## Background
We supply steering units and arm joints to a large maker of teaching robots, who renegotiates our prices every year. Each joint needs a standard-size, high-voltage digital servo: a small motor unit that turns a splined shaft to the angle a pulse commands, and holds it there.

## Goals
- At 8.4 V: 2.45 N m at stall, and 60 degrees in 0.09 s without load.
- A lasting torque of 0.6 N m, about 2.5 kg on a 25 mm horn, for about 10 W.
- Travel of 90 degrees each way. A control fault must not carry the joint past 110 degrees.
- A blocked joint must not burn the servo out.
- Mass of 70 g at most.
- A price of 11 euros ex works, falling 2% a year. Tooling may be spread over three years.

## Constraints
- 100,000 a year.
- The body drops through a plate opening of 41.5 x 20.5 mm, lead end first. It hangs on four rubber mounts, 4.5 mm at the waist, on 48.6 x 10 mm centres, which slip in from the ends.
- The shaft stands on the long centre line, 10.25 mm from the middle of the mounts, toward the lead.
- Horns have the standard 25-tooth spline, 5.9 mm across, and an M3 centre screw.
- There is 30 mm of room below the plate's top face, and 50 mm from the servo's base to the shaft's tip.
- Supply is 4.8 to 8.4 V, through a three-wire lead with a 2.54 mm socket, supply in the middle.
- Use is in dry, dusty rooms; no water.
- The maker has moulding, die casting, stamping, turning, milling, gear cutting and board assembly. Suppliers cover motors, bearings, sintered parts, castings, springs, rubber, cable, fasteners and heat treatment.

# The design

## What the horn asks of the shaft

Stall on a 25 mm horn means 2.45 / 0.025 = 98 N sideways on the spline, besides the torque. The speed, 60 degrees in 0.09 s, is 111 rpm. The plate opening limits the body to about 41 x 20 mm, so width is the scarce dimension: every wheel and the motor must fit inside 20 mm less two walls.

## Motor: brushed, upright, at the far end

A brushless motor would run cooler, but it needs a three-phase bridge and rotor sensing, which the 11 euro price argues against. I take a brushed iron-core motor, 17 mm across and 19 mm long. Its chamber narrows to 17.26 mm at the top, which leaves only 0.13 mm a side.

The winding has 1.2 ohm, stalls at 7 A and 17.3 mN m, and runs free at 31,500 rpm. Lead and bridge leave 6.2 A and 15.3 mN m.

The greased train costs some of that speed. Under the lasting load I expect it to lose 26% of 3.2 mN m, or 0.83 mN m, and less without load. That slows the motor by 0.83 / 15.3 = 5.4% at most, to 29,800 rpm, so the speed target sets the ratio: 29,800 / 111 = 268 at most. A winding for 29,200 rpm would fall to 27,500 and take 0.095 s.

## Four meshes on two pins

Three stages would save a gear. But the last one needs module 0.5 for strength, and a 33-tooth wheel, 17.45 mm across the tips, already fills the width. With 11 teeth on its pinion it gives only 3:1. The other two stages would need over 9:1 each, or about 94 teeth on a 10-tooth pinion: 28 mm at module 0.3. So there are four stages: 10:50, 11:52, 10:37 and 11:33, 262:1 in all.

A pin for each compound gear does not fit either, as the centre distances add up to 39.2 mm and the wheels are 15 to 16 mm across. I fold the train. The first and third gears share a middle pin, and the second turns on a short pin almost above the motor, 0.5 mm off its axis. That pin needs a foot where the motor pinion turns, so a hood covers the pinion and carries the pin, and the second wheel is hat-shaped and turns round the hood.

## Teeth that carry a stall

At the output the tooth force is 2.45 N m / 8.4 mm = 292 N on 5.3 mm of width. I estimate 230 MPa at the roots of the last two wheels, 385 with the notch. That rules out moulded plastic. Hard phosphor bronze yields at 450 MPa and runs well on steel, so wheels are bronze and pinions 42CrMo4. A fresh train's 2.8 N m raises the 385 to 440 MPa, only 2% under yield, so fatigue under repeated stalls must be worked out before release.

A hob cannot run out against a wheel, so each compound gear is two pieces. The pinion is hobbed right through, its end is turned down to stub teeth, and the wheel has a broached bore to match. The press is 0.02 mm, on the tips alone, so that the pinion's bore keeps its size. The two flat wheels are blanked from strip, which suits a falling price; the hat and the output gear are turned from bar.

## Holding the output shaft

Plain bushes are cheaper, but this shaft takes the 98 N and the tooth force together, so it gets the only two ball bearings. The gears inside run greased on hardened 2 mm pins.

A lower bearing under the output wheel would add to the height. I put it inside the gear's hub instead, on a hollow spigot of the deck, where it overlaps the wheel by 1.6 mm. The potentiometer's shaft comes up through the spigot.

Tangential and radial tooth forces combine to 316 N. The mesh lies 7.75 mm below the upper bearing, and the bearings are 10.3 mm apart, so the lower one takes 316 x 7.75 / 10.3 = 238 N. A horn load at the middle of the spline can add 45 N: 283 N against a static rating of 295 N. The upper bearing sees up to 221 N, just past its static rating of about 218 N. When the shaft stalls against a stop, each of them takes about 310 N, past both ratings.

The spigot bends under 310 N x 1.5 mm on a section modulus of 19 mm³, or 24 MPa; I estimate 60 MPa with the notch at its shoulder. The plastic breaks at about 130 MPa when cool; its strength when warm and under repeated load has still to be compared. It stands on a conical foot 11 mm wide, with ribs to both walls.

## Knowing the angle, and stopping

A magnet and sensor chip would not wear, but a carbon potentiometer costs less and sits directly under the shaft. A small nylon key in the gear turns it. Its 220 degrees cover the travel.

A 2.5 mm steel pin in the output gear meets two lugs in the top cover at 95 degrees each way. Stall there is 2.45 / 0.006 = 408 N. The lugs are hollowed to cradle the pin, which still leaves about 90 MPa on the plastic.

## A case in three mouldings

An aluminium case would shed heat better. The plastic one weighs about 15 g; at 2.7 against 1.53 g/cm³ aluminium adds 11 g and breaks the 70 g limit. I use PBT with 30% glass, injection moulded, since the volume pays for the moulds.

The middle case has a deck and is cored from both sides of it. The top cover parts at the underside of its tabs, the bottom cover at its rim. All three are straight-pull moulds. Lips locate the pieces and help to keep out dust; with no water there are no seals. Four 2 x 32 mm screws go through from below and form their threads in the top cover.

Below the deck the stack is 19 mm of motor, a 0.5 mm gap, a 0.8 mm board, 1.4 mm for parts and a 1 mm floor. That puts the deck's underside at 22.7 mm. The tabs' underside is at 27.2 mm.

## Board, lead and current limit

The motor's two tags are soldered straight into the board, which saves wires. Three thin wires run up to the potentiometer. The lead rises from the board in an arch of 4 mm radius, as slack, and leaves through a soft TPE strain relief that the closing case squeezes.

The controller holds the peak current to 5.8 A, or 14.3 mN m, because the motor's full stall would load the bearings further. It holds the mean current to 1.3 A, and so turns a stall down after one second. At 1.3 A the winding loses 1.3² x 1.2 = 2 W.

## Building it and opening it

Bush, short pin and potentiometer go into the middle case first, then the motor with its pinion, from below, held by two screws from above. Strain relief, lead and board follow, and the tags are soldered.

On top go the long pin, then the first, second, output and third gears, in that order, each straight down. The hood is cut back so that the first wheel can pass it. The top cover brings the upper bearing and two bushes. The bottom cover and four screws close the case. The same screws give access to the gears; changing the motor means unsoldering the board.

## Check against the brief

- **Stall, 2.45 N m:** 14.3 mN m x 262 gives it at 65% efficiency. To be tested, with both bearings: against a stop both are past their static ratings. A fresh train brings 310 x 2.8 / 2.45 = 354 N there, so both must become larger ones rated above that, with wider seats in gear and cover.
- **Speed:** 0.088 s by calculation, as 29,800 / 262 = 114 rpm with the train's drag taken off. The drag is an estimate and only 2% is in hand beyond it; to be tested.
- **Lasting 0.6 N m:** 1.3 A gives 3.2 mN m, so the train must keep 71%. I expect 74% when greased; torque and heating to be tested. At 74% it takes 1.25 A, and power is 8.4 x 1.25 = 10.5 W; at the limit it is 10.9 W.
- **Travel:** met, 90 degrees each way. The stops act at 95, short of the 110 allowed, if the lugs hold. Their 90 MPa leaves out the rotor's momentum; a driven impact on the lugs is to be worked out and tested.
- **Blocked joint:** current is limited; heating to be tested.
- **Mass:** 63 g by calculation, without the lead. The lead and the board's parts add about 5 g, which comes close to the limit; to be weighed.
- **Opening:** met by the body, 41 x 20 mm, or 41.1 with the sticker, in 41.5 x 20.5. The soft strain relief stands out 5.2 mm and must go through first, with the servo tilted; that is tight, and to be tested with the customer's plate.
- **Mounts, shaft position, spline, M3 screw, supply and socket:** all but the supply are met as given: 4.5 mm holes, open to the ends, on 48.6 x 10 mm; shaft at 10.25 mm; 25 teeth on 5.9 mm; 2.54 mm socket, supply in the middle. Running at 4.8 V is to be tested.
- **Room:** met, 27.2 mm of 30 below the plate's top face and 44.5 mm of 50 in all.
- **Dust:** lips only, and the upper one is interrupted beside the output gear; to be tested.
- **Price:** not costed, so 11 euros and the yearly 2% are open until quotes are in, with tooling spread over 300,000 pieces. The brushed motor, moulded case, blanked wheels, potentiometer and plain gear pins serve it.

Weak spots: the bronze flanks wear first. A freshly greased train may stall at 2.8 N m, which takes the lower bearing to about 323 N and the upper one to about 253 N, past their static ratings. So does a stall of 2.45 N m against a stop, where pin and tooth forces together put about 310 N on each. The plastic case sheds heat slowly, and the potentiometer's track wears. A life test must show how long flanks and track last.

design.py (build123d, millimetres) builds the pieces and their assembly, and ends with product, the parts list, where each made piece names the folder of its shop programs. Its other words: bodies: what moves as one, the first standing still; joins: how the copies of a body hold; joints: a tree, each at 0 in the pose drawn; stops: copies that meet at the end of a range; couples: gears, screws, belts and cables; cables: drawn only; order: each copy with the way it comes from, and how far; show: about six seconds of the product at work; yearly: how many are made in a year; spec: the ratings, loads, sizes and flows of such a product; drives: what moves each axis; tools: tool points with their payload; tolerances: datums, sizes and fits that matter, by piece. Part 1 of 2:

FILE: design.py
"""Standard-size high-voltage digital servo: 41 x 20 x 40 mm, 2.45 N m, 4.8 to 8.4 V."""

import math

from build123d import *


# ---------------------------------------------------------------- case, outside (heights from the base)
CASE_L, CASE_W, CORNER_R = 41, 20, 1.0
LOWER_SEAM, UPPER_SEAM, SHOULDER = 3, 27.2, 36.3
COVER_L, COVER_W = 40.8, 19.8
DRAFT, COVER_DRAFT, SHUT_DRAFT = 0.5, 1, 3
EDGE_R, BLEND_R, FOOT_R = 0.25, 0.15, 0.25
# Standard servo mount: four holes on 48.6 x 10 for rubber mounts with eyelets
TAB_SPAN, TAB_T, TAB_R = 54.6, 2.8, 1.5
MOUNT_X, MOUNT_Y, MOUNT_D, MOUNT_SLOT = 48.6, 10, 4.5, 2.5
RIB_W, RIB_H = 1.8, 1.2
CROWN_TOP, CROWN_W, CROWN_R, ARC_R = 38.3, 18, 9.8, 7.1
CROWN_BLEND_R, ARC_BLEND_R = 5, 1
PAD_X0, PAD_X1, PAD_TOP, BUMP_R, BUMP_TIP = -14.4, -1.6, 38.7, 1.9, 0.4
RECESS_L, RECESS_W = 10.7, 16.2
PAD_X = (PAD_X0 + PAD_X1) / 2
BOSS_D, BOSS_TOP, SHAFT_HOLE_D = 13.2, 40.2, 6.2
STEP, STEP_H, STEP_R = 4.7, 1.4, 1.5
BASE_DRAFT, BASE_R = 1, 0.3
FILM_T, LABEL_L, LABEL_W, LABEL_R = 0.1, 10.4, 15.8, 1
STICKER_D, STICKER_Z = 7.5, 4.2

# ---------------------------------------------------------------- gear train, 262:1, steel pinions on bronze wheels
CENTRES_1, CENTRES_2, CENTRES_4 = 9, 9.5, 11.2  # from the long pin to the motor, the short pin and the output
# Module, pinion's teeth, wheel's teeth, the pinion's shift, centres, backlash
STAGE_1 = (0.3, 10, 50, 0.4, CENTRES_1, 0.07)
STAGE_2 = (0.3, 11, 52, 0.45, CENTRES_2, 0.06)
STAGE_3 = (0.4, 10, 37, 0.4, CENTRES_2, 0.04)
STAGE_4 = (0.5, 11, 33, 0.48, CENTRES_4, 0.04)
PRESSURE_ANGLE, PINION_BACKLASH = 20, 0.01  # the wheel takes the rest
OUTPUT_X = 10.25
MIDDLE_X = OUTPUT_X - CENTRES_4
MOTOR_X, SECOND_X = MIDDLE_X - CENTRES_1, MIDDLE_X - CENTRES_2

# Underside and top of each wheel and pinion
MOTOR_PINION_Z = (24.1, 26.1)
WHEEL_1_Z, PINION_1_Z = (24.4, 25.2), (24.3, 26.95)
WHEEL_2_Z, PINION_2_Z = (25.5, 26.8), (29.2, 35.85)
WHEEL_3_Z, PINION_3_Z = (32.8, 35.8), (27.05, 35.85)
WHEEL_4_Z = (27.1, 32.4)
HAT_D, HAT_BORE, HAT_TOP, HAT_T = 9.4, 7.6, 30.95, 1.6  # the second wheel's raised hub
# In each compound gear the pinion ends in stub teeth, pressed into the wheel's broached bore: across the stub, across the bore's lands
STUB_1, STUB_2, STUB_3 = (3.5, 3.0), (4.4, 3.6), (6.0, 5.0)
STUB_PRESS = 0.02  # on the tips alone, so that the pinion's bore keeps its size
PIN_D, GEAR_BORE, LONG_PIN_L, SHORT_PIN_L = 2, 2.03, 14.8, 9.8
PINION_HRC = 50  # of the three pinions that run on the pins; the quench moves so small a bore by 0.005 at most
BUSH_D, BUSH_L, BUSH_BORE, BUSH_PRESS = 5, 1.5, 2.01, 0.04  # knurled outside
CHAMFER, SMALL_CHAMFER = 0.3, 0.1

# ---------------------------------------------------------------- output shaft
# Standard 25-tooth servo spline, a straight V serration, with an M3 thread for the horn's screw
SPLINE_TEETH, SPLINE_D, SPLINE_ROOT_D, SPLINE_LAND = 25, 5.9, 5.35, 0.1
SPLINE_Z, SPLINE_CHAMFER = (40, 44.5), 0.4
HORN_THREAD, HORN_PITCH, HORN_THREAD_L, HORN_DRILL_D, HORN_DRILL_L, HORN_SINK_D = 3, 0.5, 5, 2.5, 6.5, 3.7
NECK_D, NECK_L, JOURNAL_TOP = 5.3, 0.7, 38.8  # the spline's broach runs out in the neck
UPPER_BEARING, UPPER_BEARING_Z = (6, 10, 3), 36  # MR106: bore, outside, width
LOWER_BEARING, LOWER_BEARING_Z = (6, 12, 3), 25.7  # MR126: of its static 295 N, a stall asks 283 with the horn's load, and about 310 against a stop
RING_T, RELIEF, END_PLAY = 0.55, 0.2, 0.2
# The outer rings are pressed into gear and cover; the inner rings slide onto spigot and journal
HUB_BORE, UPPER_SEAT_D = LOWER_BEARING[1] - 0.01, UPPER_BEARING[1] - 0.04
SPIGOT_D, JOURNAL_D = LOWER_BEARING[0] - 0.02, UPPER_BEARING[0] - 0.01
SHOULDER_D, HUB_D, HUB_SHOULDER_D = 6.6, 14.6, 9.2
KEY_D, KEY_H, KEY_PRESS, KEY_GRIP = 5, 2.2, 0.08, 0.04  # tight in the gear, and on the potentiometer's flats
PEG_D, PEG_W, PEG_L, PEG_Y, PEG_HOLE_L = 1.2, 0.9, 1.2, 1.6, 1.6  # two oval pegs clock the key to the stop pin
KEY_Z = LOWER_BEARING_Z + LOWER_BEARING[2] + RELIEF
STOP_PIN_D, STOP_PIN_L, STOP_PIN_R, STOP_PIN_TOP, STOP_PIN_HOLE, STOP_HOLE_L = 2.5, 6, 6, 35.5, 2.48, 3.2
TRAVEL, STOP_ANGLE = 90, 95
LUG_R, LUG_L, LUG_W, LUG_Z, LUG_CRADLE = 4.3, 6, 7.5, 32.8, 0.6
LUG_CORE, LUG_CORE_X, LUG_CORE_Y, LUG_CORE_PITCH = (1.9, 1.2), 4.8, 8.25, 3

# ---------------------------------------------------------------- case, inside
WALL, COVER_WALL, ROOF_T, FLOOR_T, INSIDE_R = 1.2, 0.95, 1.1, 1.0, 0.5
LIP_T, LIP_H, LIP_PLAY = 0.8, 0.7, 0.05
LIP_END_X = 6  # beside the output gear the lip ends
REGISTER_X, REGISTER_Y, REGISTER_H = 17.6, 2.5, 1.5  # beyond this x and y it stands again, higher, in both corners
LIP_NOTCH_X, LIP_NOTCH_L, LIP_NOTCH_H = 11.7, 11.4, 0.4  # the bottom cover's lip is lower under the motor's end cap
DECK_Z, DECK_RIB_H, WHEEL_ROOM = (22.7, 24), 1.4, 0.22
SCREW_X, SCREW_Y, SCREW_D, SCREW_L = 18.1, 7.6, 2, 32
SCREW_PLACES = [(i * SCREW_X, j * SCREW_Y) for i in (-1, 1) for j in (-1, 1)]
SCREW_HOLE_D, PILOT_D, PILOT_L, POST_R, COVER_POST_R = 2.2, 1.7, 8, 2.1, 1.95
SEAT_WALL, SEAT_ZONE, SEAT_BAND = 1.0, 0.06, 0.04  # wall round each seat, the zone that holds its centre, and its size each way
LONG_PIN_Z, SHORT_PIN_Z, PIN_END_PLAY, PIN_PRESS = DECK_Z[0], 27.5, 0.3, 0.02
HOOD_D, HOOD_ROOM_TOP, HOOD_GAP = 7, 26.5, 0.12  # over the motor pinion
PIN_BOSS_D, PIN_BOSS_TOP = 4.2, 29.1
SPIGOT_TOP, POT_HOLE_D = 28.5, 3.3
SPIGOT_FOOT, SPIGOT_FOOT_GAP = (11, 9), 0.35  # across it on the deck and at the ribs' top, and its gap to the first wheel
WEB_T, WEB_Z = 0.9, 14  # cross wall beside the motor
LEDGE_XS, LEDGE_Y, LEDGE_T = (-3, 11), 6.9, 1.0  # ribs on whose ends the board seats
BOARD_PAD_Y = 7.2  # the bottom cover's pads catch the board's edges, outside its parts

# ---------------------------------------------------------------- motor, potentiometer, board, lead
MOTOR_D, MOTOR_L, MOTOR_FACE = 17, 19, DECK_Z[0]
MOTOR_BOSS_D, MOTOR_BOSS_H, MOTOR_PILOT_D, MOTOR_SHAFT_D, MOTOR_SHAFT_HOLE = 5, 1.2, 5.02, 1.5, 1.45
MOTOR_SCREW_Y, MOTOR_SCREW_D, MOTOR_SCREW_L, MOTOR_SCREW_HOLE, MOTOR_THREAD_L = 6, 1.6, 3, 1.8, 2.5
MOTOR_SCREW_SEAT = DECK_Z[1] - RELIEF
TAG_Y, TAG_W, TAG_T, TAG_L = 5.6, 1.4, 0.3, 2
POT_SIDE, POT_H, POT_COLLAR_D, POT_COLLAR_H = 11, 4.5, 4.5, 0.8
POT_SHAFT_D, POT_FLATS, POT_TAG_PITCH, POT_TAG_X, POT_TAG_L = 3, 1.6, 2.5, 3.5, 2
POT_RIB_L, POT_RIB_H, POT_SCREW_L, POT_SCREW_HEAD = 7, 2.5, 5, 5.5
POT_SCREW_X, POT_SCREW_Y = OUTPUT_X - POT_SIDE / 2 - LIP_PLAY - SCREW_D, 2.5
POT_BACK = DECK_Z[0] - POT_H
BOARD_L, BOARD_W, BOARD_T, BOARD_NOTCH, BOARD_HOLE_D = 35.6, 15.4, 0.8, (3.4, 3.8), 5.4
BOARD_TOP = 3.2  # half a millimetre under the motor's moulded end cap
# Soldered holes of the board: drill, then x and y of each
MOTOR_PADS = (1.7, [(MOTOR_X, -TAG_Y), (MOTOR_X, TAG_Y)])
LEAD_PADS = (1.0, [(8.4, y) for y in (-2, 0, 2)])
POT_PADS = (0.7, [(x, -5.7) for x in (11.8, 10, 8.2)])
DRIVER_X, DRIVER_YS, DRIVER_POCKET = 4.7, (-4, 4.9), (3, 4, 0.2)  # the gate drivers, SOT-23-6 up to 1.45 high, and the floor's pocket under each
WIRE_D, WIRE_BEND_R, POT_WIRE_D = 1.3, 4, 0.7
UNIT_PLAY = 0.02  # between the fixed and the turning part of a bought unit
RELIEF_NECK, RELIEF_ROOT, RELIEF_TIP, RELIEF_FLANGE = (5.6, 3.6), (6.8, 4.2), (5.6, 2.8), (7, 4.8)  # strain relief: wide, high
RELIEF_NOSE_L, RELIEF_FLANGE_T, RELIEF_R = 5.2, 1, 0.5
RELIEF_SQUEEZE = 0.5  # closing the case squeezes the neck by this much, and it grips the lead
LEAD_Z = LOWER_SEAM + RELIEF_NECK[1] / 2
# Servo socket, three ways at 2.54 mm pitch
PLUG_L, PLUG_W, PLUG_H, PLUG_PITCH = 14, 7.9, 2.7, 2.54

ON_BASE = (Align.CENTER, Align.CENTER, Align.MIN)
HANGING = (Align.CENTER, Align.CENTER, Align.MAX)


def level(z):
    return Plane.XY.offset(z)


def polar(radius, degrees):
    return radius * math.cos(math.radians(degrees)), radius * math.sin(math.radians(degrees))


def lean(height, degrees):
    return height * math.tan(math.radians(degrees))


def span(heights):
    return heights[1] - heights[0]


def edges_at(part, z):
    return part.edges().filter_by(lambda e: abs(e.bounding_box().min.Z - z) < 1e-3 and abs(e.bounding_box().max.Z - z) < 1e-3)


# ---------------------------------------------------------------- teeth
def involute(angle):
    return math.tan(angle) - angle


def pinion_of(stage):
    module, teeth, _, shift, _, _ = stage
    return module, teeth, shift, PINION_BACKLASH


def wheel_of(stage):
    """Its shift is what the centres leave after the pinion's."""
    module, pinion_teeth, teeth, pinion_shift, centres, backlash = stage
    pressure, mean_teeth = math.radians(PRESSURE_ANGLE), (pinion_teeth + teeth) / 2
    working = math.acos(module * mean_teeth * math.cos(pressure) / centres)
    both_shifts = mean_teeth * (involute(working) - involute(pressure)) / math.tan(pressure)
    return module, teeth, round(both_shifts - pinion_shift, 2), round(backlash - PINION_BACKLASH, 2)


def tip_d(gear):
    module, teeth, shift, _ = gear
    return module * (teeth + 2 + 2 * shift)


def half_tooth(gear, radius):
    """Half the angle of an involute tooth at a radius."""
    module, teeth, shift, backlash = gear
    pressure, pitch_r = math.radians(PRESSURE_ANGLE), module * teeth / 2
    here = math.acos(min(1, pitch_r * math.cos(pressure) / radius))
    thickness = module * (math.pi / 2 + 2 * shift * math.tan(pressure)) - backlash
    return math.degrees(thickness / (2 * pitch_r) + involute(pressure) - involute(here))


def all_round(tooth, teeth):
    """The face that one tooth's line gives when it is patterned round the axis."""
    return Face(Wire([edge.rotate(Axis.Z, k * 360 / teeth) for k in range(teeth) for edge in tooth.edges()]))


def gear_outline(gear):
    """Involute teeth with rounded roots, the first one on +x."""
    module, teeth, _, _ = gear
    pitch, tip = 360 / teeth, tip_d(gear) / 2
    root = tip - 2.25 * module
    foot = root + 0.3 * module
    flank = (foot, (foot + tip) / 2, tip)
    rising, falling = ([polar(r, side * half_tooth(gear, r)) for r in flank] for side in (-1, 1))
    with BuildLine() as tooth:
        ThreePointArc(*rising)
        ThreePointArc(rising[-1], (tip, 0), falling[-1])
        ThreePointArc(*falling[::-1])
        ThreePointArc(falling[0], polar(root, pitch / 2), polar(foot, pitch - half_tooth(gear, foot)))
    return all_round(tooth, teeth)


def serration(pinion, stub):
    """Corners of the broached bore that takes a pinion's stub teeth: tight on their tips, size for size on their flanks."""
    outer, inner = (stub[0] - STUB_PRESS) / 2, stub[1] / 2
    flank = (inner, (inner + outer) / 2, outer)
    corners = (*((r, -1) for r in flank), (outer, 0), *((r, 1) for r in flank[::-1]))
    return [polar(r, k * 360 / pinion[1] + side * half_tooth(pinion, r)) for k in range(pinion[1]) for r, side in corners]


def spline_corners(tip_d=SPLINE_D):
    """Straight flanks, with a small land at each tip and root; a larger tip_d runs the flanks on."""
    pitch, root_land, tip_land = 360 / SPLINE_TEETH, math.degrees(SPLINE_LAND / SPLINE_ROOT_D), math.degrees(SPLINE_LAND / SPLINE_D)
    half_root = pitch / 2 - root_land
    half_tip = half_root + (tip_land - half_root) * (tip_d - SPLINE_ROOT_D) / (SPLINE_D - SPLINE_ROOT_D)
    corners = ((SPLINE_ROOT_D, -half_root), (tip_d, -half_tip), (tip_d, half_tip), (SPLINE_ROOT_D, half_root))
    return [polar(d / 2, k * pitch + turn) for k in range(SPLINE_TEETH) for d, turn in corners]


def half_section(points):
    """The half section of a round piece, from (diameter, height) corners."""
    with BuildSketch(Plane.XZ) as section:
        Polygon(*[(d / 2, z) for d, z in points], align=None)
    return section.sketch


# ---------------------------------------------------------------- case
def chamber(length, width, post_r, inset=0.0):
    """The room between the four screw posts."""
    with BuildSketch() as room:
        Rectangle(length - 2 * inset, width - 2 * inset)
        with Locations(*SCREW_PLACES):
            Circle(post_r + inset, mode=Mode.SUBTRACT)
        fillet(room.vertices(), INSIDE_R)
    return room.sketch


def gear_chamber(inset=0.0):
    return chamber(COVER_L - 2 * COVER_WALL, COVER_W - 2 * COVER_WALL, COVER_POST_R, inset)


def motor_chamber(inset=0.0):
    return chamber(CASE_L - 2 * WALL, CASE_W - 2 * WALL, POST_R, inset)


def crown(inset=0.0):
    """The raised roof over the gears, without its round at the shaft."""
    with BuildSketch() as roof:
        with Locations((PAD_X0 + inset, 0)):
            Rectangle(OUTPUT_X - PAD_X0 - inset, CROWN_W - 2 * inset, align=(Align.MIN, Align.CENTER))
        with Locations((MOTOR_X, 0)):
            Circle(ARC_R - inset)
    return roof.sketch


def within_walls(length, corner_r):
    """All that lies inside the top cover's drafted sides, at that length."""
    with BuildPart() as room:
        with BuildSketch(level(UPPER_SEAM)):
            RectangleRounded(length, COVER_W, corner_r)
        extrude(amount=BOSS_TOP - UPPER_SEAM, taper=COVER_DRAFT)
    return room.part


def raised_roof():
    """The arc over the second gear, the label pad and the round over the output gear, blended into the shoulder and flush with the sides."""
    with BuildSketch() as plan:
        add(crown())
        with Locations((OUTPUT_X, 0)):
            Circle(CROWN_R)
        fillet(plan.vertices().filter_by(lambda v: 0 < v.X < OUTPUT_X), CROWN_BLEND_R)
        fillet(plan.vertices().filter_by(lambda v: abs(v.X - PAD_X0) < 1e-3 and abs(v.Y) < ARC_R), ARC_BLEND_R)
        fillet(plan.vertices().filter_by(lambda v: abs(v.X - PAD_X0) < 1e-3 and abs(v.Y) > ARC_R), EDGE_R)
    with BuildSketch() as foot:
        offset(plan.sketch, FOOT_R + LIP_PLAY)
    with BuildPart() as roof:
        extrude(level(SHOULDER) * foot.sketch, ROOF_T, dir=(0, 0, -1))
        extrude(level(SHOULDER) * plan.sketch, PAD_TOP - SHOULDER, dir=(0, 0, 1))
        fillet(roof.faces().filter_by(Plane.XY).sort_by(Axis.Z)[1].inner_wires()[0].edges(), FOOT_R)

        # The label pad stays standing, with the bump over the middle pin's seat
        with BuildSketch(level(CROWN_TOP)):
            Rectangle(2 * COVER_L, 2 * COVER_W)
            with Locations((PAD_X, 0)):
                Rectangle(PAD_X1 - PAD_X0, 2 * COVER_W, mode=Mode.SUBTRACT)
            with Locations((BUMP_TIP - BUMP_R, 0)):
                Circle(BUMP_R, mode=Mode.SUBTRACT)
        extrude(amount=PAD_TOP - CROWN_TOP, mode=Mode.SUBTRACT)
        fillet(edges_at(roof, PAD_TOP), BLEND_R)
        fillet(edges_at(roof, CROWN_TOP).filter_by(lambda e: e.center().X > BUMP_TIP + BUMP_R), BLEND_R)
        add(within_walls(COVER_L, CORNER_R), mode=Mode.INTERSECT)
    return roof.part


def tabs():
    """Both tabs, each with its rib, blended into the end walls."""
    top = UPPER_SEAM + TAB_T
    with BuildPart() as both:
        with Locations((0, 0, UPPER_SEAM)):
            Box(2 * TAB_SPAN, 2 * COVER_W, TAB_T, align=ON_BASE)
        add(within_walls(COVER_L, CORNER_R))
        with BuildSketch(level(top)):
            SlotOverall(MOUNT_X, RIB_W)
        extrude(amount=RIB_H)
        at_wall = lambda e: abs(e.center().X) < COVER_L / 2
        fillet([*edges_at(both, top).filter_by(lambda e: abs(e.center().X) < TAB_SPAN / 2 and abs(e.center().Y) < COVER_W / 2),
                *edges_at(both, top + RIB_H).filter_by(at_wall)], FOOT_R)
        add(within_walls(TAB_SPAN, TAB_R), mode=Mode.INTERSECT)
        Box(COVER_L - 1.5 * CORNER_R, 2 * COVER_W, 2 * BOSS_TOP, mode=Mode.SUBTRACT)
        split(bisect_by=level(SHOULDER - ROOF_T), keep=Keep.BOTTOM)
    return both.part


def make_top_cover():
    ceiling, roof_ceiling = SHOULDER - ROOF_T, CROWN_TOP - ROOF_T
    with BuildPart() as cover:
        with BuildSketch(level(UPPER_SEAM)):
            RectangleRounded(COVER_L, COVER_W, CORNER_R)
        extrude(amount=SHOULDER - UPPER_SEAM, taper=COVER_DRAFT)
        fillet(edges_at(cover, SHOULDER), EDGE_R)

        # Roof, with the recess for the label
        add(raised_roof())
        with Locations((PAD_X, 0, CROWN_TOP)):
            Box(RECESS_L, RECESS_W, PAD_TOP - CROWN_TOP, align=ON_BASE, mode=Mode.SUBTRACT)

        # Shaft boss
        with Locations((OUTPUT_X, 0, CROWN_TOP)):
            Cylinder(BOSS_D / 2, BOSS_TOP - CROWN_TOP, align=ON_BASE)
        fillet(cover.edges(Select.LAST).filter_by(GeomType.CIRCLE).filter_by(lambda e: abs(e.radius - BOSS_D / 2) < 1e-3), BLEND_R)

        # Tabs with slotted holes
        add(tabs())
        with BuildSketch(level(UPPER_SEAM)):
            with GridLocations(MOUNT_X, MOUNT_Y, 2, 2):
                Circle(MOUNT_D / 2)
            with GridLocations(TAB_SPAN, MOUNT_Y, 2, 2):
                Rectangle(TAB_SPAN - MOUNT_X, MOUNT_SLOT)
        extrude(amount=TAB_T, mode=Mode.SUBTRACT)

        # Gear chamber
        extrude(level(UPPER_SEAM) * gear_chamber(), ceiling - UPPER_SEAM, taper=DRAFT, mode=Mode.SUBTRACT)
        with BuildSketch(level(ceiling)):
            add(crown(ROOF_T))
            with Locations((OUTPUT_X, 0)):
                Circle(CROWN_R - ROOF_T)
        extrude(amount=roof_ceiling - ceiling, mode=Mode.SUBTRACT)

        # Seats of the upper bearing and of both pins' bushes
        seats = ((OUTPUT_X, UPPER_SEAT_D, UPPER_BEARING[2]), (MIDDLE_X, BUSH_D - BUSH_PRESS, BUSH_L), (SECOND_X, BUSH_D - BUSH_PRESS, BUSH_L))
        for x, bore, depth in seats:
            with Locations((x, 0, UPPER_BEARING_Z)):
                Cylinder(bore / 2 + SEAT_WALL, roof_ceiling - UPPER_BEARING_Z, align=ON_BASE)
                Cylinder(bore / 2, depth, align=ON_BASE, mode=Mode.SUBTRACT)
                Cone(bore / 2 + RELIEF, bore / 2, CHAMFER, align=ON_BASE, mode=Mode.SUBTRACT)
        for x, pin_top in ((MIDDLE_X, LONG_PIN_Z + LONG_PIN_L), (SECOND_X, SHORT_PIN_Z + SHORT_PIN_L)):
            with Locations((x, 0, pin_top + PIN_END_PLAY)):
                Cylinder(PIN_D / 2 + SMALL_CHAMFER, BUSH_L, align=HANGING, mode=Mode.SUBTRACT)
        with Locations((OUTPUT_X, 0, UPPER_BEARING_Z)):
            Cylinder(UPPER_BEARING[1] / 2 - RING_T, UPPER_BEARING[2] + CHAMFER, align=ON_BASE, mode=Mode.SUBTRACT)
            Cylinder(SHAFT_HOLE_D / 2, BOSS_TOP - UPPER_BEARING_Z, align=ON_BASE, mode=Mode.SUBTRACT)

        # Two lugs that cradle the stop pin, tied to roof and side wall and cored behind the wall
        with BuildSketch(level(LUG_Z)):
            for side in (-1, 1):
                with Locations(Location((OUTPUT_X, 0, 0), side * STOP_ANGLE)):
                    with Locations((LUG_R + LUG_L / 2, side * ((STOP_PIN_D + LUG_W) / 2 - LUG_CRADLE))):
                        Rectangle(LUG_L, LUG_W)
                    with Locations((STOP_PIN_R, 0)):
                        Circle(STOP_PIN_D / 2, mode=Mode.SUBTRACT)
            Rectangle(COVER_L, COVER_W - 2 * COVER_WALL, mode=Mode.INTERSECT)
            for x, across in ((OUTPUT_X, UPPER_BEARING[1]), (MIDDLE_X, tip_d(wheel_of(STAGE_3)))):
                with Locations((x, 0)):
                    Circle(across / 2 + WHEEL_ROOM, mode=Mode.SUBTRACT)
        extrude(amount=roof_ceiling - LUG_Z)
        with Locations((LUG_CORE_X, 0, LUG_Z)), GridLocations(LUG_CORE_PITCH, 2 * LUG_CORE_Y, 2, 2):
            Box(*LUG_CORE, ceiling - LUG_Z, align=ON_BASE, mode=Mode.SUBTRACT)

        # Pilot holes of the case screws
        with Locations(*[(x, y, UPPER_SEAM) for x, y in SCREW_PLACES]):
            Cone(PILOT_D / 2 + lean(PILOT_L / 2, DRAFT), PILOT_D / 2 - lean(PILOT_L / 2, DRAFT), PILOT_L, align=ON_BASE, mode=Mode.SUBTRACT)
    return cover.part


def first_wheel_way():
    """The room through which the first wheel drops onto its pin; it opens the hood toward the motor pinion."""
    at_deck = tip_d(wheel_of(STAGE_1)) + 2 * HOOD_GAP
    at_roof = at_deck + 2 * lean(HOOD_ROOM_TOP - DECK_Z[1], SHUT_DRAFT)
    with BuildPart() as way:
        revolve(half_section([(0, DECK_Z[1]), (at_deck, DECK_Z[1]), (at_roof, HOOD_ROOM_TOP), (at_roof, PIN_BOSS_TOP), (0, PIN_BOSS_TOP)]), Axis.Z)
    return Location((MIDDLE_X, 0, 0)) * way.part


def registers():
    """The lip's two corners beyond the output gear; they bear on the top cover's screw posts and take the gears' side force."""
    with BuildPart() as both:
        extrude(level(UPPER_SEAM) * gear_chamber(LIP_PLAY), REGISTER_H)
        chamfer(edges_at(both, UPPER_SEAM + REGISTER_H), CHAMFER)
        with BuildSketch(level(UPPER_SEAM)):
            with Locations((REGISTER_X, 0)):
                Rectangle(CASE_L, CASE_W, align=(Align.MIN, Align.CENTER))
            Rectangle(CASE_L, 2 * REGISTER_Y, mode=Mode.SUBTRACT)
        extrude(amount=REGISTER_H, mode=Mode.INTERSECT)
    return both.part


def spigot_foot():
    """The cone that leads the lower bearing's load into deck and ribs, cut back round the first wheel."""
    room = tip_d(wheel_of(STAGE_1)) / 2 + SPIGOT_FOOT_GAP
    with BuildPart() as foot:
        with Locations((OUTPUT_X, 0, DECK_Z[1])):
            Cone(SPIGOT_FOOT[0] / 2, SPIGOT_FOOT[1] / 2, DECK_RIB_H, align=ON_BASE)
        with Locations((MIDDLE_X, 0, DECK_Z[1])):
            Cone(room, room + lean(DECK_RIB_H, COVER_DRAFT), DECK_RIB_H, align=ON_BASE, mode=Mode.SUBTRACT)
    return foot.part


def make_middle_case():
    under, deck = DECK_Z
    half = (UPPER_SEAM - LOWER_SEAM) / 2
    with BuildPart() as case:
        with BuildSketch(level(LOWER_SEAM)):
            RectangleRounded(CASE_L, CASE_W, CORNER_R)
        extrude(amount=UPPER_SEAM - LOWER_SEAM, taper=DRAFT)

        # Lip that locates the top cover, sunken deck and motor chamber
        lip_top, top = UPPER_SEAM + LIP_H, UPPER_SEAM + REGISTER_H
        extrude(level(UPPER_SEAM) * gear_chamber(LIP_PLAY), LIP_H)
        chamfer(edges_at(case, lip_top), CHAMFER)
        with Locations((LIP_END_X, 0, UPPER_SEAM)):
            Box(CASE_L, CASE_W, LIP_H, align=(Align.MIN, Align.CENTER, Align.MIN), mode=Mode.SUBTRACT)
        add(registers())
        extrude(level(top) * gear_chamber(LIP_PLAY + LIP_T), deck - top, taper=DRAFT, mode=Mode.SUBTRACT)
        extrude(level(LOWER_SEAM) * motor_chamber(), under - LOWER_SEAM, taper=DRAFT, mode=Mode.SUBTRACT)

        # Room in the wall for the second wheel and the output gear
        for x, stage, floor in ((SECOND_X, STAGE_2, deck), (OUTPUT_X, STAGE_4, WHEEL_4_Z[0] - 2 * RELIEF)):
            radius = tip_d(wheel_of(stage)) / 2 + WHEEL_ROOM
            with Locations((x, 0, floor)):
                Cone(radius, radius + lean(top - floor, DRAFT), top - floor, align=ON_BASE, mode=Mode.SUBTRACT)

        # Under the deck: cross wall, ledges for the board, floor of the bush's seat, holes for the motor's screws
        with BuildSketch(level(under)):
            with Locations((MOTOR_X + MOTOR_D / 2 + RELIEF + WEB_T / 2, 0)):
                Rectangle(WEB_T + 2 * lean(under - WEB_Z, DRAFT), CASE_W - WALL)
        extrude(amount=WEB_Z - under, taper=DRAFT)
        with BuildSketch(level(under)):
            with Locations(*[(x, 0) for x in LEDGE_XS]), GridLocations(0, LEDGE_Y + (CASE_W - WALL) / 2, 1, 2):
                Rectangle(LEDGE_T + lean(under - BOARD_TOP, DRAFT), (CASE_W - WALL) / 2 - LEDGE_Y + 2 * lean(under - BOARD_TOP, DRAFT))
        extrude(amount=BOARD_TOP - under, taper=DRAFT)
        with BuildSketch(level(LOWER_SEAM)):
            add(motor_chamber(lean(LIP_H + RELIEF, DRAFT)))
            Rectangle(CASE_L, CASE_W - 2 * (WALL + LIP_T + RELIEF), mode=Mode.SUBTRACT)
        extrude(amount=LIP_H + RELIEF, mode=Mode.SUBTRACT)
        with BuildSketch(level(under)):
            with Locations((MIDDLE_X, 0)):
                Circle(BUSH_D / 2 + CHAMFER)
            with Locations((MOTOR_X, 0)):
                Circle(MOTOR_D / 2 + RELIEF, mode=Mode.SUBTRACT)
        extrude(amount=-FLOOR_T)
        with Locations((MOTOR_X, 0, deck)), GridLocations(0, 2 * MOTOR_SCREW_Y, 1, 2):
            CounterBoreHole(MOTOR_SCREW_HOLE / 2, MOTOR_SCREW_HOLE, deck - MOTOR_SCREW_SEAT, deck - under)

        # Hood over the motor pinion, with the seat of the short pin above it and the motor's pilot below
        with Locations((SECOND_X, 0, deck)):
            Cone(HOOD_D / 2, HOOD_D / 2 - lean(SHORT_PIN_Z - deck, SHUT_DRAFT), SHORT_PIN_Z - deck, align=ON_BASE)
        with Locations((SECOND_X, 0, PIN_BOSS_TOP)):
            Cylinder(PIN_BOSS_D / 2, PIN_BOSS_TOP - SHORT_PIN_Z, align=HANGING)
            Cylinder((PIN_D - PIN_PRESS) / 2, PIN_BOSS_TOP - SHORT_PIN_Z, align=HANGING, mode=Mode.SUBTRACT)
        with Locations((MOTOR_X, 0, deck)):
            Cylinder(MOTOR_PILOT_D / 2, deck - under, align=HANGING, mode=Mode.SUBTRACT)
            Cone(MOTOR_PILOT_D / 2, MOTOR_PILOT_D / 2 - lean(HOOD_ROOM_TOP - deck, SHUT_DRAFT), HOOD_ROOM_TOP - deck, align=ON_BASE, mode=Mode.SUBTRACT)
        add(first_wheel_way(), mode=Mode.SUBTRACT)

        # Seat of the lower bush
        with Locations((MIDDLE_X, 0, deck)):
            Cylinder((BUSH_D - BUSH_PRESS) / 2, deck - under, align=HANGING, mode=Mode.SUBTRACT)
            Cone((BUSH_D - BUSH_PRESS) / 2, BUSH_D / 2 + SMALL_CHAMFER, RELIEF, align=HANGING, mode=Mode.SUBTRACT)

        # Spigot of the lower bearing, on a broad foot and ribbed to both walls
        add(spigot_foot())
        with Locations((OUTPUT_X, 0, deck)):
            Box(WALL, CASE_W - 2 * WALL, DECK_RIB_H, align=ON_BASE)
            Cylinder(SHOULDER_D / 2, LOWER_BEARING_Z - deck, align=ON_BASE)
            Cylinder(SPIGOT_D / 2, SPIGOT_TOP - deck, align=ON_BASE)
        chamfer(edges_at(case, SPIGOT_TOP), CHAMFER)
        fillet(edges_at(case, LOWER_BEARING_Z).filter_by(GeomType.CIRCLE).filter_by(lambda e: abs(e.radius - SPIGOT_D / 2) < 1e-3), SMALL_CHAMFER)
        with Locations((OUTPUT_X, 0, under)):
            Cone(POT_HOLE_D / 2 + lean(KEY_Z - under, DRAFT), POT_HOLE_D / 2, KEY_Z - under, align=ON_BASE, mode=Mode.SUBTRACT)
            Cylinder(POT_COLLAR_D / 2 + LIP_PLAY, POT_COLLAR_H + RELIEF, align=ON_BASE, mode=Mode.SUBTRACT)

        # Two ribs that keep the potentiometer from turning, and the boss of its screw
        with BuildSketch(level(under)):
            with Locations((OUTPUT_X, 0)):
                Rectangle(POT_RIB_L, POT_SIDE + 2 * (WEB_T + SMALL_CHAMFER))
            with Locations((LEDGE_XS[1], 0)):
                Rectangle(WEB_T, CASE_W - WALL)
            Rectangle(CASE_L, POT_SIDE + 2 * SMALL_CHAMFER, mode=Mode.SUBTRACT)
        extrude(amount=-POT_RIB_H)
        boss_r, boss_h = SCREW_D, POT_H - RELIEF
        with Locations((POT_SCREW_X, POT_SCREW_Y, under - boss_h)):
            Cone(boss_r - lean(boss_h, DRAFT), boss_r, boss_h, align=ON_BASE)
            Cone(PILOT_D / 2, PILOT_D / 2 - lean(boss_h, DRAFT), boss_h + deck - under, align=ON_BASE, mode=Mode.SUBTRACT)

        # Holes of the case screws, cored from both ends
        with Locations(*[(x, y, LOWER_SEAM + half) for x, y in SCREW_PLACES]):
            Cone(SCREW_HOLE_D / 2, SCREW_HOLE_D / 2 + lean(half, DRAFT), half, align=ON_BASE, mode=Mode.SUBTRACT)
            Cone(SCREW_HOLE_D / 2 + lean(half, DRAFT), SCREW_HOLE_D / 2, half, align=HANGING, mode=Mode.SUBTRACT)

        # Notch for the strain relief
        with BuildSketch(Plane.YZ.offset(CASE_L / 2)):
            with Locations((0, LEAD_Z)):
                Trapezoid(RELIEF_NECK[0] + lean(RELIEF_NECK[1], DRAFT), RELIEF_NECK[1], 90 - DRAFT)
        extrude(amount=-2 * WALL, mode=Mode.SUBTRACT)
    return case.part


def make_bottom_cover():
    with BuildPart() as cover:
        with BuildSketch(level(LOWER_SEAM)):
            RectangleRounded(CASE_L - SMALL_CHAMFER, CASE_W - SMALL_CHAMFER, CORNER_R)
        extrude(amount=-LOWER_SEAM, taper=BASE_DRAFT)
        fillet(edges_at(cover, 0), BASE_R)

        # Corner steps for the screw heads
        with BuildSketch():
            with GridLocations(CASE_L, CASE_W, 2, 2):
                RectangleRounded(2 * STEP, 2 * STEP, STEP_R)
        extrude(amount=STEP_H, mode=Mode.SUBTRACT)
        fillet(edges_at(cover, STEP_H).filter_by(lambda e: abs(e.center().X) > CASE_L / 2 - CORNER_R or abs(e.center().Y) > CASE_W / 2 - CORNER_R), BASE_R)

        # Lip that locates it in the middle case, and the tray
        extrude(level(LOWER_SEAM) * motor_chamber(LIP_PLAY), LIP_H)
        chamfer(edges_at(cover, LOWER_SEAM + LIP_H), RELIEF)
        extrude(level(LOWER_SEAM) * motor_chamber(LIP_PLAY + LIP_T), LIP_H, mode=Mode.SUBTRACT)
        with BuildSketch(level(FLOOR_T)):
            Rectangle(CASE_L - 2 * (WALL + LIP_PLAY + LIP_T), CASE_W - 2 * (WALL + LIP_PLAY + LIP_T))
            with GridLocations(CASE_L, CASE_W, 2, 2):
                RectangleRounded(2 * (STEP + FLOOR_T), 2 * (STEP + FLOOR_T), STEP_R + FLOOR_T / 2, mode=Mode.SUBTRACT)
        extrude(amount=LOWER_SEAM - FLOOR_T, mode=Mode.SUBTRACT)

        # Pads under the board and room for the strain relief's flange, the motor and the gate drivers, at both ends so that it fits either way round
        with Locations((0, 0, FLOOR_T)), GridLocations(2 * LEDGE_XS[1], BOARD_PAD_Y + CASE_W / 2 - WALL, 2, 2):
            Box(LEDGE_T, CASE_W / 2 - WALL - BOARD_PAD_Y, BOARD_TOP - BOARD_T - SMALL_CHAMFER - FLOOR_T, align=ON_BASE)
        with Locations((0, 0, LEAD_Z)), PolarLocations(CASE_L / 2 - WALL, 2):
            Box(2 * RELIEF_FLANGE_T, RELIEF_FLANGE[0] + 2 * RELIEF, RELIEF_FLANGE[1] + 2 * RELIEF, align=(Align.MAX, Align.CENTER, Align.CENTER), mode=Mode.SUBTRACT)
        with Locations((0, 0, LOWER_SEAM + LIP_H)), PolarLocations(LIP_NOTCH_X, 2):
            Box(LIP_NOTCH_L, CASE_W, LIP_NOTCH_H, align=HANGING, mode=Mode.SUBTRACT)
        with Locations(*[(side * DRIVER_X, side * y, FLOOR_T) for side in (-1, 1) for y in DRIVER_YS]):
            Box(*DRIVER_POCKET, align=HANGING, mode=Mode.SUBTRACT)
        with Locations(*SCREW_PLACES):
            Cylinder(SCREW_HOLE_D / 2 + LIP_PLAY, LOWER_SEAM, align=ON_BASE, mode=Mode.SUBTRACT)
    return cover.part


def make_strain_relief():
    """Along +x, from the outside of the end wall."""
    with BuildPart() as relief:
        with BuildSketch(Plane.YZ):
            RectangleRounded(*RELIEF_ROOT, RELIEF_R)
        with BuildSketch(Plane.YZ.offset(RELIEF_NOSE_L)):
            RectangleRounded(*RELIEF_TIP, RELIEF_R)
        loft()
        with BuildSketch(Plane.YZ):
            Rectangle(RELIEF_NECK[0], RELIEF_NECK[1] + RELIEF_SQUEEZE)
        extrude(amount=-WALL)
        with BuildSketch(Plane.YZ.offset(-WALL)):
            RectangleRounded(*RELIEF_FLANGE, RELIEF_R)
        extrude(amount=-RELIEF_FLANGE_T)
        with BuildSketch(Plane.YZ):
            SlotCenterToCenter(2 * WIRE_D, WIRE_D)
        extrude(amount=RELIEF_NOSE_L, both=True, mode=Mode.SUBTRACT)
    return relief.part


def make_label():
    with BuildPart() as label:
        with BuildSketch():
            RectangleRounded(LABEL_L, LABEL_W, LABEL_R)
        extrude(amount=FILM_T)
    return label.part


def make_inspection_sticker():
    with BuildPart() as sticker:
        Cylinder(STICKER_D / 2, FILM_T, align=ON_BASE)
    return sticker.part


# ---------------------------------------------------------------- gears, each standing on its own z = 0
def pinion(gear, length, bore, stub_d=None, stub_l=0.0):
    """A pinion whose teeth are turned down to a stub at its lower end."""
    with BuildPart() as part:
        extrude(gear_outline(gear), length)
        if stub_d:
            outside = tip_d(gear) + 1
            waste = [(stub_d - 2 * SMALL_CHAMFER, 0), (outside, 0), (outside, stub_l), (stub_d, stub_l), (stub_d, RELIEF)]
            revolve(half_section(waste), Axis.Z, mode=Mode.SUBTRACT)
        Cylinder(bore / 2, length, align=ON_BASE, mode=Mode.SUBTRACT)
    return part.part


def wheel(gear, width, its_pinion, stub):
    with BuildPart() as part:
        extrude(gear_outline(gear), width)
        with BuildSketch():
            Polygon(*serration(its_pinion, stub), align=None)
        extrude(amount=width, mode=Mode.SUBTRACT)
    return part.part


STUB_1_L, STUB_2_L, STUB_3_L = WHEEL_1_Z[1] - PINION_1_Z[0], HAT_TOP - PINION_2_Z[0], PINION_3_Z[1] - WHEEL_3_Z[0]
HAT_H = HAT_TOP - WHEEL_2_Z[0]


def make_motor_pinion():
    return pinion(pinion_of(STAGE_1), span(MOTOR_PINION_Z), MOTOR_SHAFT_HOLE)


def make_first_pinion():
    return pinion(pinion_of(STAGE_2), span(PINION_1_Z), GEAR_BORE, STUB_1[0], STUB_1_L)


def make_second_pinion():
    return pinion(pinion_of(STAGE_3), span(PINION_2_Z), GEAR_BORE, STUB_2[0], STUB_2_L)


def make_third_pinion():
    return pinion(pinion_of(STAGE_4), span(PINION_3_Z), GEAR_BORE, STUB_3[0], STUB_3_L)


def make_first_wheel():
    return wheel(wheel_of(STAGE_1), span(WHEEL_1_Z), pinion_of(STAGE_2), STUB_1)


def make_second_wheel():
    """Hat-shaped: it turns over the hood of the motor pinion."""
    with BuildPart() as hat:
        extrude(gear_outline(wheel_of(STAGE_2)), span(WHEEL_2_Z))
        Cylinder(HAT_D / 2, HAT_H, align=ON_BASE)
        chamfer(edges_at(hat, HAT_H), CHAMFER)
        Cylinder(HAT_BORE / 2, HAT_H - HAT_T, align=ON_BASE, mode=Mode.SUBTRACT)
        with BuildSketch():
            Polygon(*serration(pinion_of(STAGE_3), STUB_2), align=None)
        extrude(amount=HAT_H, mode=Mode.SUBTRACT)
    return hat.part


def make_third_wheel():
    return wheel(wheel_of(STAGE_3), span(WHEEL_3_Z), pinion_of(STAGE_4), STUB_3)


def over_hub(z):
    """A height above the base, as a height above the output gear's hub."""
    return z - LOWER_BEARING_Z


# The output shaft from the wheel up, and the bores in its hub: (diameter, height)
SHAFT_PROFILE = [(d, over_hub(z)) for d, z in [
    (SHOULDER_D, WHEEL_4_Z[1]), (SHOULDER_D, UPPER_BEARING_Z - END_PLAY), (JOURNAL_D, UPPER_BEARING_Z - END_PLAY),
    (JOURNAL_D, JOURNAL_TOP), (NECK_D, SPLINE_Z[0] - NECK_L), (NECK_D, SPLINE_Z[0]), (SPLINE_D, SPLINE_Z[0]),
    (SPLINE_D, SPLINE_Z[1] - SPLINE_CHAMFER), (SPLINE_D - 2 * SPLINE_CHAMFER, SPLINE_Z[1])]]
HUB_PROFILE = [
    (HUB_BORE + 2 * RELIEF, 0), (HUB_BORE, CHAMFER), (HUB_BORE, LOWER_BEARING[2]),
    (HUB_SHOULDER_D, LOWER_BEARING[2]), (HUB_SHOULDER_D, over_hub(KEY_Z)),
    (KEY_D, over_hub(KEY_Z)), (KEY_D, over_hub(KEY_Z) + KEY_H)]


def make_output_gear():
    top, wheel_z = over_hub(SPLINE_Z[1]), over_hub(WHEEL_4_Z[0])
    with BuildPart() as gear:
        extrude(level(wheel_z) * gear_outline(wheel_of(STAGE_4)), span(WHEEL_4_Z))
        Cylinder(HUB_D / 2, wheel_z, align=ON_BASE)
        revolve(half_section([(0, SHAFT_PROFILE[0][1]), *SHAFT_PROFILE, (0, top)]), Axis.Z)

        # Flutes of the spline
        with BuildSketch(level(top)):
            Circle(SPLINE_D)
            Polygon(*spline_corners(SPLINE_D + LIP_PLAY), align=None, mode=Mode.SUBTRACT)
        extrude(amount=-span(SPLINE_Z), mode=Mode.SUBTRACT)

        # Countersunk M3 thread
        sink, point = (HORN_SINK_D - HORN_THREAD) / 2, lean(HORN_DRILL_D / 2, 20)
        hole = [(0, 0), (HORN_SINK_D, 0), (HORN_THREAD, sink), (HORN_THREAD, HORN_THREAD_L), (HORN_DRILL_D, HORN_THREAD_L), (HORN_DRILL_D, HORN_DRILL_L), (0, HORN_DRILL_L + point)]
        revolve(half_section([(d, top - deep) for d, deep in hole]), Axis.Z, mode=Mode.SUBTRACT)

        # Seats of the lower bearing, the key and the stop pin
        revolve(half_section([(0, 0), *HUB_PROFILE, (0, HUB_PROFILE[-1][1])]), Axis.Z, mode=Mode.SUBTRACT)
        with Locations((0, 0, HUB_PROFILE[-1][1])), GridLocations(0, 2 * PEG_Y, 1, 2):
            Cylinder(PEG_D / 2, PEG_HOLE_L, align=ON_BASE, mode=Mode.SUBTRACT)
        with Locations((STOP_PIN_R, 0, over_hub(WHEEL_4_Z[1]))):
            Cylinder(STOP_PIN_HOLE / 2, STOP_HOLE_L, align=HANGING, mode=Mode.SUBTRACT)
    return gear.part


def make_pin_bush():
    # Drawn plain, at the diameter on which the knurl is raised
    with BuildPart() as bush:
        Cylinder(BUSH_D / 2, BUSH_L, align=ON_BASE)
        chamfer(bush.edges().filter_by(GeomType.CIRCLE), SMALL_CHAMFER)
        Hole(BUSH_BORE / 2)
    return bush.part


def flatted_shaft(play=0.0, grip=0.0):
    with BuildSketch() as flats:
        Circle((POT_SHAFT_D + play) / 2)
        Rectangle(2 * POT_SHAFT_D, POT_FLATS - grip, mode=Mode.INTERSECT)
    return flats.sketch


def make_potentiometer_key():
    with BuildPart() as key:
        Cylinder((KEY_D + KEY_PRESS) / 2, KEY_H, align=ON_BASE)
        chamfer(key.edges().filter_by(GeomType.CIRCLE), RELIEF)
        extrude(flatted_shaft(RELIEF, KEY_GRIP), KEY_H, mode=Mode.SUBTRACT)
        with BuildSketch(level(KEY_H)), GridLocations(0, 2 * PEG_Y, 1, 2):
            Ellipse((PEG_D + KEY_GRIP) / 2, PEG_W / 2)
        extrude(amount=PEG_L)
        chamfer(edges_at(key, KEY_H + PEG_L), RELIEF)
    return key.part


def board_outline():
    with BuildSketch() as outline:
        Rectangle(BOARD_L, BOARD_W)
        with GridLocations(BOARD_L, BOARD_W, 2, 2):
            RectangleRounded(2 * BOARD_NOTCH[0], 2 * BOARD_NOTCH[1], STEP_R + FLOOR_T / 2, mode=Mode.SUBTRACT)
        with Locations((MOTOR_X, 0)):
            Circle(BOARD_HOLE_D / 2, mode=Mode.SUBTRACT)
    return outline.sketch


def make_control_board():
    """It lies with its component side down, so its own y is the product's -y."""
    with BuildPart() as board:
        extrude(board_outline(), BOARD_T)
        for drill, places in (MOTOR_PADS, LEAD_PADS, POT_PADS):
            with Locations(*[(x, -y) for x, y in places]):
                Cylinder(drill / 2, BOARD_T, align=ON_BASE, mode=Mode.SUBTRACT)
    return board.part

# ---------------------------------------------------------------- bought parts
def make_motor():
    """Front face on z = 0; behind, a moulded end cap with two solder tags."""
    with BuildPart() as motor:
        Cylinder(MOTOR_D / 2, MOTOR_L, align=HANGING)
        fillet(edges_at(motor, 0), 0.6)
        Cylinder(MOTOR_BOSS_D / 2, MOTOR_BOSS_H, align=ON_BASE)
        chamfer(edges_at(motor, MOTOR_BOSS_H), CHAMFER)
        with Locations((0, 0, -MOTOR_L)):
            Cylinder(MOTOR_BOSS_D / 2, MOTOR_BOSS_H, align=HANGING)
            with GridLocations(0, 2 * TAG_Y, 1, 2):
                Box(TAG_W, TAG_T, TAG_L, align=HANGING)
        with GridLocations(0, 2 * MOTOR_SCREW_Y, 1, 2):
            Cylinder(MOTOR_SCREW_D / 2, MOTOR_THREAD_L, align=HANGING, mode=Mode.SUBTRACT)
        with Locations((0, 0, -MOTOR_L)):
            Cylinder(MOTOR_SHAFT_D / 2 + UNIT_PLAY, MOTOR_L + MOTOR_BOSS_H, align=ON_BASE, mode=Mode.SUBTRACT)
    return motor.part


def make_motor_shaft():
    # Its end is knurled under the pinion, and drawn plain at the knurl's crests
    with BuildPart() as shaft:
        with Locations((0, 0, -MOTOR_L)):
            Cylinder(MOTOR_SHAFT_D / 2, MOTOR_L + MOTOR_PINION_Z[1] - MOTOR_FACE, align=ON_BASE)
        chamfer(shaft.edges().filter_by(GeomType.CIRCLE), RELIEF)
    return shaft.part


def make_potentiometer():
    """Front face on z = 0, three solder tags behind."""
    with BuildPart() as pot:
        with BuildSketch():
            RectangleRounded(POT_SIDE, POT_SIDE, 1)
        extrude(amount=-POT_H)
        Cylinder(POT_COLLAR_D / 2, POT_COLLAR_H, align=ON_BASE)
        with Locations((POT_TAG_X, 0, -POT_H)), GridLocations(0, POT_TAG_PITCH, 1, 3):
            Box(TAG_T, 1, POT_TAG_L, align=HANGING)
        with Locations((0, 0, 1 - POT_H)):
            Cylinder(POT_SHAFT_D / 2 + UNIT_PLAY, POT_H + POT_COLLAR_H, align=ON_BASE, mode=Mode.SUBTRACT)
    return pot.part


def make_potentiometer_shaft():
    flats_z = KEY_Z - CHAMFER - DECK_Z[0]
    with BuildPart() as shaft:
        with Locations((0, 0, flats_z)):
            Cylinder(POT_SHAFT_D / 2, flats_z + POT_H - 1, align=HANGING)
        extrude(level(flats_z) * flatted_shaft(), KEY_H)
        chamfer(edges_at(shaft, flats_z + KEY_H), CHAMFER)
    return shaft.part


def bearing_ring(size, outer):
    bore, outside, width = size
    inner = bore + 2 * RING_T
    with BuildPart() as ring:
        Cylinder((outside if outer else inner) / 2, width, align=ON_BASE)
        Cylinder((inner + 2 * UNIT_PLAY if outer else bore) / 2, width, align=ON_BASE, mode=Mode.SUBTRACT)
        chamfer(ring.edges().filter_by(GeomType.CIRCLE).filter_by(lambda e: abs(2 * e.radius - (outside if outer else bore)) < 1e-3), SMALL_CHAMFER)
        if outer:
            with Locations((0, 0, 0), (0, 0, width - RELIEF)):
                Cylinder(outside / 2 - RING_T, RELIEF, align=ON_BASE, mode=Mode.SUBTRACT)
    return ring.part


def make_upper_bearing_inner_ring():
    return bearing_ring(UPPER_BEARING, False)


def make_upper_bearing_outer_ring():
    return bearing_ring(UPPER_BEARING, True)


def make_lower_bearing_inner_ring():
    return bearing_ring(LOWER_BEARING, False)


def make_lower_bearing_outer_ring():
    return bearing_ring(LOWER_BEARING, True)


def dowel(diameter, length):
    with BuildPart() as pin:
        Cylinder(diameter / 2, length, align=ON_BASE)
        chamfer(pin.edges().filter_by(GeomType.CIRCLE), CHAMFER)
    return pin.part


def make_long_pin():
    return dowel(PIN_D, LONG_PIN_L)


def make_short_pin():
    return dowel(PIN_D, SHORT_PIN_L)


def make_stop_pin():
    return dowel(STOP_PIN_D, STOP_PIN_L)


def pan_screw(d, length, head_d, head_h, point_l, tip_d, flange_d=None):
    """Cross-recessed pan head on z = 0, the shank toward -z."""
    with BuildPart() as screw:
        Cylinder(head_d / 2, head_h, align=ON_BASE)
        fillet(edges_at(screw, head_h), head_h / 2)
        if flange_d:
            Cylinder(flange_d / 2, 0.5, align=ON_BASE)
        revolve(half_section([(0, 0), (d, 0), (d, point_l - length), (tip_d, -length), (0, -length)]), Axis.Z)
        with BuildSketch(level(head_h)):
            Rectangle(d, d / 4)
            Rectangle(d / 4, d)
        extrude(amount=-head_h / 2, mode=Mode.SUBTRACT)
    return screw.part


def make_case_screw():
    return pan_screw(SCREW_D, SCREW_L, 3.5, 1.3, 0.6, 1.2)


def make_motor_screw():
    return pan_screw(MOTOR_SCREW_D, MOTOR_SCREW_L, 3.2, 1.3, 0.2, 1.2)


def make_potentiometer_screw():
    return pan_screw(SCREW_D, POT_SCREW_L, 3.5, 1.6, 0.4, 1.4, POT_SCREW_HEAD)


def make_plug():
    """Along +x from where the wires enter; two chamfered edges key it."""
    with BuildPart() as plug:
        Box(PLUG_L, PLUG_W, PLUG_H, align=(Align.MIN, Align.CENTER, Align.MIN))
        chamfer(plug.edges().filter_by(Axis.X).group_by(Axis.Z)[0], 0.6)
        with GridLocations(0, PLUG_PITCH, 1, 3):
            with Locations((PLUG_L, 0, PLUG_H / 2)):
                Box(PLUG_L, 1, 1, mode=Mode.SUBTRACT)
            with Locations((0, 0, PLUG_H / 2)):
                Box(4, 1.8, 1.8, mode=Mode.SUBTRACT)
            with Locations((PLUG_L / 2, 0, PLUG_H)):
                Box(3, 1.6, 1, mode=Mode.SUBTRACT)
    return plug.part


# ---------------------------------------------------------------- places
def meshed(turn, teeth, mate_teeth, toward):
    """The turn of a gear that meshes with one so turned, and lies from it in that direction."""
    return (toward + 180 + (180 - (turn - toward) * teeth) / mate_teeth) % 360


TURN_3 = meshed(0, STAGE_4[2], STAGE_4[1], 180)
TURN_2 = meshed(TURN_3, STAGE_3[2], STAGE_3[1], 180)
TURN_1 = meshed(TURN_2, STAGE_2[2], STAGE_2[1], 0)
TURN_MOTOR = meshed(TURN_1, STAGE_1[2], STAGE_1[1], 180)
FLIP = Rotation(180, 0, 0)

COIL_CENTRE, COIL_R, COIL_PITCH, COIL_QUARTERS = (17, 30), 17, 2.2, 10
PLUG_X, PLUG_Y = 12, 24


def lead_wire(k):
    """The way of one wire of the lead: -1 ground, 0 supply, 1 signal. It rises from its hole in an arch, which is its slack."""
    on_edge = (1.5 + k) * WIRE_D
    pad_x, pad_y = LEAD_PADS[1][k + 1]
    way = [([pad_x, pad_y, BOARD_TOP], [0, 0, 1]),
           ([pad_x + WIRE_BEND_R, (pad_y + k * WIRE_D) / 2, BOARD_TOP + WIRE_BEND_R], [1, -0.1 * k, 0]),
           ([CASE_L / 2 - WALL - RELIEF_FLANGE_T, k * WIRE_D, LEAD_Z], [1, 0, 0]),
           ([CASE_L / 2 + RELIEF_NOSE_L, k * WIRE_D, LEAD_Z], [1, 0, 0]),
           ([35, 1.5 + k * WIRE_D * 0.7, LEAD_Z + k * WIRE_D * 0.7], [1, 0.4, 0]),
           ([40, 11, on_edge + 1.5], [0, 1, -0.1])]
    for step in range(COIL_QUARTERS + 1):
        x, y = polar(COIL_R - COIL_PITCH * step / 4, 90 * step)
        way.append(([COIL_CENTRE[0] + x, COIL_CENTRE[1] + y, on_edge], [*polar(1, 90 * step + 90), 0]))
    way.append(([PLUG_X + 1, PLUG_Y - PLUG_H / 2, PLUG_W / 2 + k * PLUG_PITCH], [1, 0, 0]))
    return [["case", point, heading] for point, heading in way]


def potentiometer_wire(k):
    """From one of the potentiometer's three tags to its hole in the board, in a bow that lets the board be lifted out."""
    tag = [OUTPUT_X + POT_TAG_X, (k - 1) * POT_TAG_PITCH, POT_BACK - POT_TAG_L]
    x, y = POT_PADS[1][k]
    rise = k * 1.2 * POT_WIRE_D
    way = [(tag, [0, 0, -1]), ([x + 3.5, 4 + k, 11.5 + rise], [-0.3, 1, -0.3]), ([x - 0.5, 3.5, 10 + rise], [0, -1, 0]), ([x, y, 6], [0, 0, -1]), ([x, y, BOARD_TOP], [0, 0, -1])]
    return [["case", point, heading] for point, heading in way]


if __name__ == "__main__":
    bush, case_screw, motor_screw = make_pin_bush(), make_case_screw(), make_motor_screw()
    assembly = Compound(children=[
        Location() * make_middle_case(),  # Middle case-1
        Location() * make_top_cover(),  # Top cover-1
        Location() * make_bottom_cover(),  # Bottom cover-1
        *[Location((x, y, STEP_H)) * FLIP * case_screw for x, y in SCREW_PLACES],  # Case screw
        Location((CASE_L / 2, 0, LEAD_Z)) * make_strain_relief(),  # Strain relief-1
        Location((PAD_X, 0, CROWN_TOP)) * make_label(),  # Label-1
        Location((lean(STICKER_Z - LOWER_SEAM, DRAFT) - CASE_L / 2, 0, STICKER_Z), (0, DRAFT - 90, 0)) * make_inspection_sticker(),  # Inspection sticker-1
        Location((MOTOR_X, 0, MOTOR_FACE)) * make_motor(),  # Motor-1
        Location((MOTOR_X, 0, MOTOR_FACE)) * make_motor_shaft(),  # Motor shaft-1
        *[Location((MOTOR_X, side * MOTOR_SCREW_Y, MOTOR_SCREW_SEAT)) * motor_screw for side in (-1, 1)],  # Motor screw
        Location((MOTOR_X, 0, MOTOR_PINION_Z[0]), TURN_MOTOR) * make_motor_pinion(),  # Motor pinion-1
        *[Location((x, 0, z)) * bush for x, z in ((MIDDLE_X, DECK_Z[0]), (MIDDLE_X, UPPER_BEARING_Z), (SECOND_X, UPPER_BEARING_Z))],  # Pin bush
        Location((MIDDLE_X, 0, LONG_PIN_Z)) * make_long_pin(),  # Long pin-1
        Location((SECOND_X, 0, SHORT_PIN_Z)) * make_short_pin(),  # Short pin-1
        Location((MIDDLE_X, 0, WHEEL_1_Z[0]), TURN_1) * make_first_wheel(),  # First wheel-1
        Location((MIDDLE_X, 0, PINION_1_Z[0]), TURN_1) * make_first_pinion(),  # First pinion-1
        Location((SECOND_X, 0, WHEEL_2_Z[0]), TURN_2) * make_second_wheel(),  # Second wheel-1
        Location((SECOND_X, 0, PINION_2_Z[0]), TURN_2) * make_second_pinion(),  # Second pinion-1
        Location((MIDDLE_X, 0, WHEEL_3_Z[0]), TURN_3) * make_third_wheel(),  # Third wheel-1
        Location((MIDDLE_X, 0, PINION_3_Z[1]), TURN_3) * FLIP * make_third_pinion(),  # Third pinion-1
        Location((OUTPUT_X, 0, LOWER_BEARING_Z)) * make_output_gear(),  # Output gear-1
        Location((OUTPUT_X + STOP_PIN_R, 0, STOP_PIN_TOP - STOP_PIN_L)) * make_stop_pin(),  # Stop pin-1
        Location((OUTPUT_X, 0, KEY_Z)) * make_potentiometer_key(),  # Potentiometer key-1
        Location((OUTPUT_X, 0, LOWER_BEARING_Z)) * make_lower_bearing_inner_ring(),  # Lower bearing inner ring-1
        Location((OUTPUT_X, 0, LOWER_BEARING_Z)) * make_lower_bearing_outer_ring(),  # Lower bearing outer ring-1
        Location((OUTPUT_X, 0, UPPER_BEARING_Z)) * make_upper_bearing_inner_ring(),  # Upper bearing inner ring-1
        Location((OUTPUT_X, 0, UPPER_BEARING_Z)) * make_upper_bearing_outer_ring(),  # Upper bearing outer ring-1
        Location((OUTPUT_X, 0, DECK_Z[0])) * make_potentiometer(),  # Potentiometer-1
        Location((OUTPUT_X, 0, DECK_Z[0])) * make_potentiometer_shaft(),  # Potentiometer shaft-1
        Location((POT_SCREW_X, POT_SCREW_Y, POT_BACK)) * FLIP * make_potentiometer_screw(),  # Potentiometer screw-1
        Location((0, 0, BOARD_TOP)) * FLIP * make_control_board(),  # Control board-1
        Location((PLUG_X, PLUG_Y, PLUG_W / 2), (90, 0, 0)) * make_plug(),  # Plug-1
    ])
